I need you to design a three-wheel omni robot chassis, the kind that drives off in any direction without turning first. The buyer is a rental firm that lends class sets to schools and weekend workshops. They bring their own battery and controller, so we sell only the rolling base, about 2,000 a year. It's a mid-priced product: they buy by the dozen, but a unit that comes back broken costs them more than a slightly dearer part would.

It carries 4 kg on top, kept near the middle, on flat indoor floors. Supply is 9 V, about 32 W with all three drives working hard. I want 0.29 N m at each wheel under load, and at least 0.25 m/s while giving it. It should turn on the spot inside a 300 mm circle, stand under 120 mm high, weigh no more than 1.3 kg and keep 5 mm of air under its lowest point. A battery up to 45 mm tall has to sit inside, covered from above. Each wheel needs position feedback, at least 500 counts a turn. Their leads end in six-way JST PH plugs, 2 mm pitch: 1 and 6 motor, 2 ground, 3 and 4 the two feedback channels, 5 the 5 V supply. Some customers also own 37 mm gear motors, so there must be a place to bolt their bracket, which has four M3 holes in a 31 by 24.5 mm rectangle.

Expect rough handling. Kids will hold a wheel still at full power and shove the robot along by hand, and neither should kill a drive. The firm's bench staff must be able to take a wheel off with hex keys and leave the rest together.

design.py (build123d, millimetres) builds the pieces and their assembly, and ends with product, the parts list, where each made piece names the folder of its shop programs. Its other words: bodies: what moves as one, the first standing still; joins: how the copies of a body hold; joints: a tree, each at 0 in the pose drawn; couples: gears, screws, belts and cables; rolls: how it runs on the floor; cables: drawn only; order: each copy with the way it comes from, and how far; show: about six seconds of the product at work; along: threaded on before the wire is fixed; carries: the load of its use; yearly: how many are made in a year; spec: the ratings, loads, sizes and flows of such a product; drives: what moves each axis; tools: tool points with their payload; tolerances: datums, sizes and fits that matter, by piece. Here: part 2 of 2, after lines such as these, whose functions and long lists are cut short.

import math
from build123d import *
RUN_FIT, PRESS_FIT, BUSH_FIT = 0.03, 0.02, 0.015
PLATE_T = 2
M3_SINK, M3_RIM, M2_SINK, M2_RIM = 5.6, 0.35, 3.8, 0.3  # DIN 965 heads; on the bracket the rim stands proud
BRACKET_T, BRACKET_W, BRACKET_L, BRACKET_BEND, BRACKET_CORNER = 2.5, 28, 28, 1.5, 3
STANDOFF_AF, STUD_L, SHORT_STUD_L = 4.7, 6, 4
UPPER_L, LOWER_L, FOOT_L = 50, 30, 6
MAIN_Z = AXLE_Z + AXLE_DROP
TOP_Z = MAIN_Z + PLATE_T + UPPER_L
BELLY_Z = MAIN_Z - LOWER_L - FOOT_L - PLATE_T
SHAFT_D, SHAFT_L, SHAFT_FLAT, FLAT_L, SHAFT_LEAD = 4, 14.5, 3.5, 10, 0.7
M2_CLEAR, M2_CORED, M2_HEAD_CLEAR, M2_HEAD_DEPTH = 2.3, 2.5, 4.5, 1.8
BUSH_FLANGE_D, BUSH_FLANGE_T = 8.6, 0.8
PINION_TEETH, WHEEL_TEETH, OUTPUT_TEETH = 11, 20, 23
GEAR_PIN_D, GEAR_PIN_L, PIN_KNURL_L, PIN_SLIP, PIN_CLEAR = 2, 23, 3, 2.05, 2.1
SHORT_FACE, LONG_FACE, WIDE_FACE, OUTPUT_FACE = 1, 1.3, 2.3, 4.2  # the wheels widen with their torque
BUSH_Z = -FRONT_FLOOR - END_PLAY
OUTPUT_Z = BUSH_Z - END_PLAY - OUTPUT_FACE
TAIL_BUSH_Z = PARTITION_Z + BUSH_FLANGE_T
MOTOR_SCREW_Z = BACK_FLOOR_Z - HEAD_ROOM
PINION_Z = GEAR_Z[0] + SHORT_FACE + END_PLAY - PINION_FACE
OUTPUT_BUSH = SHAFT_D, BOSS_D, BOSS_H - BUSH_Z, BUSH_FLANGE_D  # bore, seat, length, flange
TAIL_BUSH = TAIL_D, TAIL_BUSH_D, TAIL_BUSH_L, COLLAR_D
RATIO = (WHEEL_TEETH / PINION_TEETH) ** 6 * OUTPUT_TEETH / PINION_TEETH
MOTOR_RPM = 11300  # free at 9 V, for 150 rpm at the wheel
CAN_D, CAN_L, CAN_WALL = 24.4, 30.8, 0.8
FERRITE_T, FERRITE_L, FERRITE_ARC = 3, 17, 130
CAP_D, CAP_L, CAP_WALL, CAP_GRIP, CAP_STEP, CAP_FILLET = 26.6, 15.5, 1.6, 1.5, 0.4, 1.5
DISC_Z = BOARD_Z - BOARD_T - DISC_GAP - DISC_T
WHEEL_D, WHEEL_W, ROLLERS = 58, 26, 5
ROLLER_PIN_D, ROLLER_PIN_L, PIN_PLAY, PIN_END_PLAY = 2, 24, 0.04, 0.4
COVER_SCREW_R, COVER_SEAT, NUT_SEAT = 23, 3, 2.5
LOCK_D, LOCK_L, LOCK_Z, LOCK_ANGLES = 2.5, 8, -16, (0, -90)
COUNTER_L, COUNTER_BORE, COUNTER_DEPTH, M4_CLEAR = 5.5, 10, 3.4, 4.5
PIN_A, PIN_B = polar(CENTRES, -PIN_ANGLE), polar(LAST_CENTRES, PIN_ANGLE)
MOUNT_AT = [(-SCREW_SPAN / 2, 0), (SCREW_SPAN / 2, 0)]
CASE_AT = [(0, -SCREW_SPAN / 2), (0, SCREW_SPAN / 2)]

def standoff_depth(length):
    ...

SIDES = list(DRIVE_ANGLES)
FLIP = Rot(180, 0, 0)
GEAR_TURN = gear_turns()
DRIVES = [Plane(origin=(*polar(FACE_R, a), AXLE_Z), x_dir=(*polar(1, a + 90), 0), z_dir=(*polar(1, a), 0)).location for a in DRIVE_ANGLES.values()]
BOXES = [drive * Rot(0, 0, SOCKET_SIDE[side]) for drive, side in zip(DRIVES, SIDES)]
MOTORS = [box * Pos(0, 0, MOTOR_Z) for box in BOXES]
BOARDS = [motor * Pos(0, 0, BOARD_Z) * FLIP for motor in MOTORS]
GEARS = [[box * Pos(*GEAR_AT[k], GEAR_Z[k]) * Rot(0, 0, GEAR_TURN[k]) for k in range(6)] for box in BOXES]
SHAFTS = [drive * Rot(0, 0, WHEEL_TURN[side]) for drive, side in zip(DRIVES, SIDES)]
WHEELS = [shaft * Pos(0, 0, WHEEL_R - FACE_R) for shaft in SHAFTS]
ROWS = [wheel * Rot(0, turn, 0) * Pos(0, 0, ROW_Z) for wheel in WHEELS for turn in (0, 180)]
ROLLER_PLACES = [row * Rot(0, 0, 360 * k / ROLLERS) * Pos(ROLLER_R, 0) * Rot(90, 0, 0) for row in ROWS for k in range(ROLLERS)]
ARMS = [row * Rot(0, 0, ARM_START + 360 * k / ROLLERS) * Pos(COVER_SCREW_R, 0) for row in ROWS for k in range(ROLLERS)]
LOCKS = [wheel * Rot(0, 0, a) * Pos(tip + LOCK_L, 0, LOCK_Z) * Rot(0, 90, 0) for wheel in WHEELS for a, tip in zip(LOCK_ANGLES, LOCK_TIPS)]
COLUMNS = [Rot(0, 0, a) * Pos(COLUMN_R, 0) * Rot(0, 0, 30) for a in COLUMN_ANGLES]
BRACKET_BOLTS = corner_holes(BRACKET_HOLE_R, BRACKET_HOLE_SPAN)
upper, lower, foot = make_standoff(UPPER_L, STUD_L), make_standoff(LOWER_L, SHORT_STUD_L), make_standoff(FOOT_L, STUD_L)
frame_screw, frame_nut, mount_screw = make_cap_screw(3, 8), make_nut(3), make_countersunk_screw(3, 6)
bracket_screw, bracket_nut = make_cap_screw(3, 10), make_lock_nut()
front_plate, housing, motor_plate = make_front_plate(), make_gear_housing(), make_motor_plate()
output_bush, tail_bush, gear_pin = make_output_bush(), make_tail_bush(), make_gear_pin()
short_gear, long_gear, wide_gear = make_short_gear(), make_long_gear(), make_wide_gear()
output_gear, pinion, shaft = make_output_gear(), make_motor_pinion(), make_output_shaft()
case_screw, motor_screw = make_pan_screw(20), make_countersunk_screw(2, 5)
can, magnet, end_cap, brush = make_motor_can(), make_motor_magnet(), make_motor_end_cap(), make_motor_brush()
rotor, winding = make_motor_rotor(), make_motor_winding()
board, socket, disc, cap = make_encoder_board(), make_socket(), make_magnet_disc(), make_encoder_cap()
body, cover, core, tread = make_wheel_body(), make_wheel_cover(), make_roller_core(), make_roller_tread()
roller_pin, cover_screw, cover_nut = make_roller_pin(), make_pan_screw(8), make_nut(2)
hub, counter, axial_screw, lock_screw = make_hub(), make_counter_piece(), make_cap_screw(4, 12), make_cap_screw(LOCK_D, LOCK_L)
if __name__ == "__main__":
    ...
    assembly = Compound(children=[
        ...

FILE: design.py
        *[at * Pos(0, 0, MAIN_Z + PLATE_T) * upper for at in COLUMNS],  # Upper standoff
        *[at * Pos(0, 0, MAIN_Z - LOWER_L) * lower for at in COLUMNS],  # Lower standoff
        *[at * Pos(0, 0, BELLY_Z + PLATE_T) * foot for at in COLUMNS],  # Short standoff
        *[at * Pos(0, 0, MAIN_Z + PLATE_T) * bracket_screw for at in BRACKET_BOLTS],  # Bracket screw
        *[at * Pos(0, 0, TOP_Z + PLATE_T) * frame_screw for at in COLUMNS],  # Frame screw
        *[at * Pos(0, 0, MAIN_Z - BRACKET_T) * FLIP * bracket_nut for at in BRACKET_BOLTS],  # Bracket nut
        *[at * Pos(0, 0, BELLY_Z) * FLIP * frame_nut for at in COLUMNS],  # Frame nut
        *[at * Pos(*hole, BRACKET_T + M3_RIM) * mount_screw for at in DRIVES for hole in MOUNT_AT],  # Mounting screw
        *[at * front_plate for at in BOXES],  # Front plate
        *[at * housing for at in BOXES],  # Gear housing
        *[at * motor_plate for at in BOXES],  # Motor plate
        *[at * Pos(0, 0, BUSH_Z) * output_bush for at in BOXES],  # Output bush
        *[at * Pos(0, 0, TAIL_BUSH_Z) * FLIP * tail_bush for at in BOXES],  # Tail bush
        *[at * Pos(*pin) * gear_pin for at in BOXES for pin in (PIN_A, PIN_B)],  # Gear pin
        *[at * short_gear for train in GEARS for at in train[:4]],  # Short cluster gear
        *[train[4] * long_gear for train in GEARS],  # Long cluster gear
        *[train[5] * wide_gear for train in GEARS],  # Wide cluster gear
        *[at * Pos(0, 0, OUTPUT_Z) * Rot(0, 0, GEAR_TURN[6]) * output_gear for at in BOXES],  # Output gear
        *[at * Pos(0, 0, PINION_Z) * pinion for at in BOXES],  # Motor pinion
        *[at * shaft for at in SHAFTS],  # Output shaft
        *[at * Pos(*hole, -M2_HEAD_DEPTH) * case_screw for at in BOXES for hole in CASE_AT],  # Case screw
        *[at * Pos(*hole, MOTOR_SCREW_Z) * motor_screw for at in BOXES for hole in MOUNT_AT],  # Motor screw
        *[at * can for at in MOTORS],  # Motor can
        *[at * Rot(0, 0, turn - FERRITE_ARC / 2) * magnet for at in MOTORS for turn in (90, 270)],  # Motor magnet
        *[at * end_cap for at in MOTORS],  # Motor end cap
        *[at * Rot(0, 0, turn) * brush for at in MOTORS for turn in (0, 180)],  # Motor brush
        *[at * rotor for at in MOTORS],  # Motor rotor
        *[at * winding for at in MOTORS],  # Motor winding
        *[at * board for at in BOARDS],  # Encoder board
        *[at * socket for at in BOARDS],  # Socket
        *[at * Pos(0, 0, DISC_Z) * disc for at in MOTORS],  # Encoder magnet
        *[at * Pos(0, 0, CAP_GRIP - CAN_L) * FLIP * cap for at in MOTORS],  # Encoder cap
        *[at * body for at in WHEELS],  # Wheel body
        *[at * cover for at in ROWS],  # Wheel cover
        *[at * core for at in ROLLER_PLACES],  # Roller core
        *[at * tread for at in ROLLER_PLACES],  # Roller tread
        *[at * roller_pin for at in ROLLER_PLACES],  # Roller pin
        *[at * Pos(0, 0, COVER_SEAT) * cover_screw for at in ARMS],  # Cover screw
        *[at * Pos(0, 0, -NUT_SEAT) * FLIP * cover_nut for at in ARMS],  # Cover nut
        *[at * hub for at in WHEELS],  # Hub
        *[at * Pos(0, 0, WHEEL_W / 2) * counter for at in WHEELS],  # Counter piece
        *[at * Pos(0, 0, WHEEL_W / 2 - COUNTER_DEPTH) * axial_screw for at in WHEELS],  # Axial screw
        *[at * lock_screw for at in LOCKS],  # Lock screw
    ])


# ================================================================ product
def point(place):
    return [round(v, 3) for v in place.position]


def way(place, x=0, y=0, z=1):
    return [round(v, 6) for v in (place * Pos(x, y, z)).position - place.position]


def copies(name, group=0, each=1):
    """The copies of a piece that belong to one drive or one row."""
    return [f"{name}-{group * each + k + 1}" for k in range(each)]


def put(names, place, travel, z=1):
    return {"put": names, "from": way(place, z=z), "travel": travel}


def thread(male, d, pitch, start, end):
    return {"male": male, "d": d, "pitch": pitch, "from": list(start), "to": list(end)}


def standoff_entry(length, stud):
    return {"bought": f"male-female hexagon standoff M3 x {length} + {stud}, {STANDOFF_AF} across flats, brass", "material": "brass", "finish": "brass",
            "threads": [thread(True, 3, 0.5, (0, 0, 0), (0, 0, -stud)), thread(False, 3, 0.5, (0, 0, length), (0, 0, length - standoff_depth(length)))]}


def bush_entry(bore, seat, length, flange):
    return {"bought": f"flanged sintered bush {bore:g} x {seat:g} x {length:g}, flange {flange:g} x {BUSH_FLANGE_T:g}", "material": "sintered bronze SINT-A50, oil-soaked", "finish": "bronze"}


MOTOR = f"brushed DC motor 370, 9 V, {MOTOR_RPM} rpm, 1.2 A rated, 4.5 A stalled, carbon brushes, rear shaft"
BLACK, NYLON = "#17171b paint", "#666a78 plastic"
WORLD = Location()

pieces = {
    # The main plate carries the wheels' moments and is steel: it sags 0.5 mm under 4 kg. The decks are aluminium, for the chassis's mass
    "Main plate": {"folder": "main_plate", "material": "steel DC01", "finish": BLACK},
    "Deck plate": {"folder": "deck_plate", "material": "aluminium 5052-H32", "finish": BLACK},
    "Motor bracket": {"folder": "bracket", "material": "steel DC01", "finish": BLACK},
    "Front plate": {"folder": "front_plate", "material": "zinc", "finish": "zinc steel"},
    "Gear housing": {"folder": "gear_housing", "material": "zinc", "finish": "zinc steel"},
    "Motor plate": {"folder": "motor_plate", "material": "zinc", "finish": "zinc steel"},
    "Short cluster gear": {"folder": "short_gear", "material": "case-hardening steel 16MnCr5", "finish": "steel"},
    "Long cluster gear": {"folder": "long_gear", "material": "case-hardening steel 16MnCr5", "finish": "steel"},
    "Wide cluster gear": {"folder": "wide_gear", "material": "case-hardening steel 16MnCr5", "finish": "steel"},
    "Output gear": {"folder": "output_gear", "material": "case-hardening steel 16MnCr5", "finish": "steel"},
    "Motor pinion": {"folder": "motor_pinion", "material": "brass C360", "finish": "brass"},
    "Output shaft": {"folder": "output_shaft", "material": "alloy steel 42CrMo4", "finish": "steel"},
    "Encoder board": {"folder": "encoder_board", "material": "FR4", "finish": "green plastic"},
    "Encoder cap": {"folder": "encoder_cap", "material": "ABS", "finish": "black plastic"},
    "Wheel body": {"folder": "wheel_body", "material": "PA6", "finish": NYLON},
    "Wheel cover": {"folder": "wheel_cover", "material": "PA6", "finish": NYLON},
    "Roller core": {"folder": "roller_core", "material": "PA6", "finish": "black plastic"},
    "Roller tread": {"folder": "roller_tread", "material": "TPE", "finish": "black rubber"},
    "Hub": {"folder": "hub", "material": "aluminium 6061-T6", "finish": "aluminium"},
    "Counter piece": {"folder": "counter_piece", "material": "aluminium 6061-T6", "finish": "aluminium"},
    # One bought motor; its bushes, magnet clip and commutator bars are not drawn apart
    "Motor can": {"bought": MOTOR, "material": "steel", "finish": "zinc steel", "grams": 17, "threads": [thread(False, 2, 0.4, (*at, 0), (*at, -3)) for at in MOUNT_AT]},
    "Motor magnet": {"bought": MOTOR, "material": "ferrite", "finish": "dark grey plastic", "grams": 5.5},
    "Motor end cap": {"bought": MOTOR, "material": "PA6", "finish": "black plastic", "grams": 1.5},
    "Motor brush": {"bought": MOTOR, "material": "brass", "finish": "brass", "grams": 0.2},
    "Motor rotor": {"bought": MOTOR, "material": "steel", "finish": "steel", "grams": 12},
    "Motor winding": {"bought": MOTOR, "material": "copper", "finish": "copper", "grams": 7},
    "Socket": {"bought": "JST PH connector S6B-PH-K, 6 ways, 2 mm pitch, side entry", "material": "PA6", "finish": "white plastic", "grams": 0.4},
    "Encoder magnet": {"bought": "encoder magnet disc 10 x 2 x 3, 4 poles, bonded ferrite", "material": "bonded ferrite", "finish": "dark grey plastic", "grams": 1},
    "Upper standoff": standoff_entry(UPPER_L, STUD_L) | {"grams": 8},
    "Lower standoff": standoff_entry(LOWER_L, SHORT_STUD_L) | {"grams": 4.7},
    "Short standoff": standoff_entry(FOOT_L, STUD_L) | {"grams": 1},
    # Under 4 kg and rated torque the output bush bears 5 MPa and the tail bush 10, of the 14 that they are sold for.
    "Output bush": bush_entry(*OUTPUT_BUSH) | {"grams": 1.1},
    "Tail bush": bush_entry(*TAIL_BUSH) | {"grams": 0.2},
    "Gear pin": {"bought": f"dowel pin {GEAR_PIN_D} x {GEAR_PIN_L} with one knurled end, hardened and ground", "material": "steel", "finish": "steel", "grams": 0.55},
    "Roller pin": {"bought": f"hardened dowel pin ISO 8734 {ROLLER_PIN_D} x {ROLLER_PIN_L}", "material": "steel", "finish": "steel", "grams": 0.6},
    "Bracket screw": {"bought": "ISO4762 M3x10", "finish": "zinc steel"},
    "Bracket nut": {"bought": "ISO10511 M3"},
    # The standoffs and the screws and nuts below are to be set with medium thread locker, for which the joins have no word
    "Frame screw": {"bought": "ISO4762 M3x8", "finish": "zinc steel"},
    "Frame nut": {"bought": "ISO4032 M3"},
    "Mounting screw": {"bought": "countersunk screw DIN 965 M3 x 6, cross recess", "material": "steel", "finish": "steel", "grams": 0.35, "threads": [thread(True, 3, 0.5, (0, 0, -1.65), (0, 0, -6))]},
    "Case screw": {"bought": "ISO7045 M2x20"},
    "Motor screw": {"bought": "countersunk screw DIN 965 M2 x 5, cross recess, with thread lock", "material": "steel", "finish": "steel", "grams": 0.12, "threads": [thread(True, 2, 0.4, (0, 0, -1.2), (0, 0, -5))]},
    "Cover screw": {"bought": "ISO7045 M2x8"},
    "Cover nut": {"bought": "ISO4032 M2"},
    "Axial screw": {"bought": "ISO4762 M4x12", "finish": "zinc steel"},
    "Lock screw": {"bought": f"ISO4762 M{LOCK_D}x{LOCK_L}", "finish": "zinc steel"},
}

bodies, joints, joins, couples, drives, order = {"frame": []}, [], [], [], [], []


def hinge(name, on, place, members):
    bodies[name] = members
    joints.append({"name": name, "type": "hinge", "on": on, "moves": name, "at": point(place), "axis": way(place)})


for i, side in enumerate(SIDES):
    one = lambda name: f"{name}-{i + 1}"
    wheel, box, pins, brushes = f"{side} wheel", BOXES[i], copies("Gear pin", i, 2), copies("Motor brush", i, 2)
    train = [*copies("Short cluster gear", i, 4), one("Long cluster gear"), one("Wide cluster gear")]
    stages = [f"{side} gear {k + 1}" for k in range(6)]

    # what turns
    hinge(wheel, "frame", WHEELS[i], [*map(one, ("Output shaft", "Output gear", "Hub", "Wheel body", "Counter piece", "Axial screw")), *copies("Wheel cover", i, 2),
                                      *copies("Lock screw", i, 2), *[c for name in ("Roller pin", "Cover screw", "Cover nut") for c in copies(name, i, 2 * ROLLERS)]])
    hinge(f"{side} rotor", "frame", MOTORS[i], [*map(one, ("Motor rotor", "Motor winding", "Motor pinion", "Encoder magnet"))])
    for stage, gear, place in zip(stages, train, GEARS[i]):
        hinge(stage, "frame", place, [gear])
    for k in range(2 * ROLLERS):
        n = 2 * ROLLERS * i + k
        hinge(f"{side} roller {k + 1}", wheel, ROLLER_PLACES[n], [f"Roller core-{n + 1}", f"Roller tread-{n + 1}"])
        joins += [[f"Roller tread-{n + 1}", f"Roller core-{n + 1}", "overmould"], [f"Cover nut-{n + 1}", one("Wheel body"), "press"]]
    chain = [(f"{side} rotor", one("Motor pinion")), *zip(stages, train), (wheel, one("Output gear"))]
    for (fast, pinion_copy), (slow, wheel_copy) in reversed(list(zip(chain, chain[1:]))):
        teeth = OUTPUT_TEETH if slow == wheel else WHEEL_TEETH
        couples.append({"follows": fast, "drive": slow, "ratio": -teeth / PINION_TEETH, "between": [pinion_copy, wheel_copy]})
    drives.append({"joint": wheel, "by": [one("Motor can"), one("Motor rotor")], "rated": 0.29, "peak": 0.93, "speed": round(6 * MOTOR_RPM / RATIO), "brake": False})
    joins += [[one("Output bush"), one("Front plate"), "press"], [one("Tail bush"), one("Gear housing"), "press"], *[[pin, one("Front plate"), "press"] for pin in pins],
              [one("Output gear"), one("Output shaft"), "press"], [one("Motor pinion"), one("Motor rotor"), "press"], [one("Encoder magnet"), one("Motor rotor"), "press"],
              [one("Encoder cap"), one("Motor can"), "press"], [one("Socket"), one("Encoder board"), "solder"], *[[one("Encoder board"), tab, "solder"] for tab in brushes]]

    steps = [{"put": [one("Wheel body")]}, *[put(copies("Cover nut", row, ROLLERS), ROWS[row], 14, -1) for row in (2 * i, 2 * i + 1)]]
    for row in (2 * i, 2 * i + 1):
        for n in range(row * ROLLERS, (row + 1) * ROLLERS):
            steps += [{"group": f"roller {n + 1}", "steps": [{"put": [f"Roller core-{n + 1}"]}, put([f"Roller tread-{n + 1}"], ROLLER_PLACES[n], 20), put([f"Roller pin-{n + 1}"], ROLLER_PLACES[n], 25)]},
                      put([f"@roller {n + 1}"], ROWS[row], 15)]
        steps += [put(copies("Wheel cover", row), ROWS[row], 15), put(copies("Cover screw", row, ROLLERS), ROWS[row], 14)]
    steps += [put([one("Hub")], box, 24, -1), put([one("Counter piece")], box, 10), put([one("Axial screw")], box, 18)]
    order.append({"group": f"{side} omni wheel", "steps": steps})

    # the gear motor; gears, pins and bushes are greased as they go in
    order.append({"group": f"{side} gear motor", "steps": [
        {"put": [one("Front plate")]}, put([one("Output bush")], box, 12, -1), put(pins, box, 10, -1),
        {"group": f"{side} output", "steps": [{"put": [one("Output shaft")]}, put([one("Output gear")], box, 24)]},
        put([f"@{side} output"], box, 40, -1), put([train[5]], box, 22, -1),
        {"group": f"{side} housing", "steps": [{"put": [one("Gear housing")]}, put([one("Tail bush")], box, 10)]},
        put([f"@{side} housing"], box, 22, -1), *[put([gear], box, 18, -1) for gear in reversed(train[:5])],
        {"group": f"{side} motor", "steps": [
            {"put": [*map(one, ("Motor can", "Motor end cap", "Motor rotor", "Motor winding")), *copies("Motor magnet", i, 2), *brushes]},
            put([one("Motor pinion")], box, 6), put([one("Motor plate")], box, 10), put(copies("Motor screw", i, 2), box, 10),
            {"group": f"{side} encoder", "steps": [{"put": [one("Encoder board")]}, put([one("Socket")], box, 6, -1)]},
            put([f"@{side} encoder"], box, 12, -1), put([one("Encoder magnet")], box, 8, -1), put([one("Encoder cap")], box, 16, -1)]},
        put([f"@{side} motor"], box, 10, -1), put(copies("Case screw", i, 2), box, 38)]})

order += [{"put": ["Main plate-1"]}, put(copies("Motor bracket", 0, 3), WORLD, 10, -1), put(copies("Bracket screw", 0, 6), WORLD, 14), put(copies("Bracket nut", 0, 6), WORLD, 8, -1)]
for i, side in enumerate(SIDES):
    order += [{"put": [f"@{side} gear motor"], "path": [way(DRIVES[i], z=-SHAFT_L - 1), [0, 0, -35]]}, put(copies("Mounting screw", i, 2), DRIVES[i], 20)]
for i, side in enumerate(SIDES):
    order += [put([f"@{side} omni wheel"], DRIVES[i], 16), *[put([f"Lock screw-{n + 1}"], LOCKS[n], 10) for n in (2 * i, 2 * i + 1)]]
order += [put(copies("Upper standoff", 0, 3), WORLD, 12), put(copies("Lower standoff", 0, 3), WORLD, 10, -1), put(copies("Short standoff", 0, 3), WORLD, 10, -1),
          put(["Deck plate-2"], WORLD, 16, -1), put(copies("Frame nut", 0, 3), WORLD, 8, -1), put(["Deck plate-1"], WORLD, 20), put(copies("Frame screw", 0, 3), WORLD, 12)]

product = {
    "name": "Three-wheel omni robot chassis",
    "yearly": 2000,
    "pieces": pieces,
    "bodies": bodies,
    "joins": joins,
    "joints": joints,
    "couples": couples,
    "drives": drives,
    # The output gear drives by its press fit alone: its seat on the shaft is ground to js5 for the gear's H6 bore
    "tolerances": {"Output shaft": {"features": [{"at": [0, (SHAFT_D + PRESS_FIT) / 2, OUTPUT_Z + OUTPUT_FACE / 2], "size": "js5", "ra": 0.4}]}},
    # The rated 4 kg may lie on any deck; it is put on the top one, the worst place.
    "tools": [{"on": "Deck plate-1", "at": [0, 0, TOP_Z + PLATE_T], "payload_kg": 4}],
    "carries": [{"on": ["Deck plate-1"], "newtons": 40}],
    "order": order,
    "rolls": {"along": [1, 0, 0], "wheels": [[f"{side} wheel", *copies("Roller tread", i, 2 * ROLLERS)] for i, side in enumerate(SIDES)]},
    "show": [{"move": {"roll": 200}, "seconds": 1.5}, {"move": {"roll": -200}, "seconds": 3}, {"move": {"roll": 0}, "seconds": 1.5}],
    # The chassis is sold without battery and controller, and no leads are fitted: its electrics end at the three sockets.
    # 9 V from the user's three H-bridges, 1.2 A rated and 4.5 A stalled each: pins 1 and 6, the resettable fuse F1, the motor's tabs.
    # The socket carries 2 A for good. F1 holds 1.8 A cold, about 1.2 A warm, and passes a start. That it cuts a stall before contacts or winding overheat is to be tested.
    # 5 V from the user's controller, 11 mA each: pins 5 and 2, the two Hall latches; their channels A and B leave on pins 3 and 4.
    "cables": [],
    "spec": {"size": [240, None, 105], "grams": 1000, "volts": 9, "watts": 32, "loads": [{"joint": f"{side} wheel", "newton_metres": 0.29} for side in SIDES]},
}
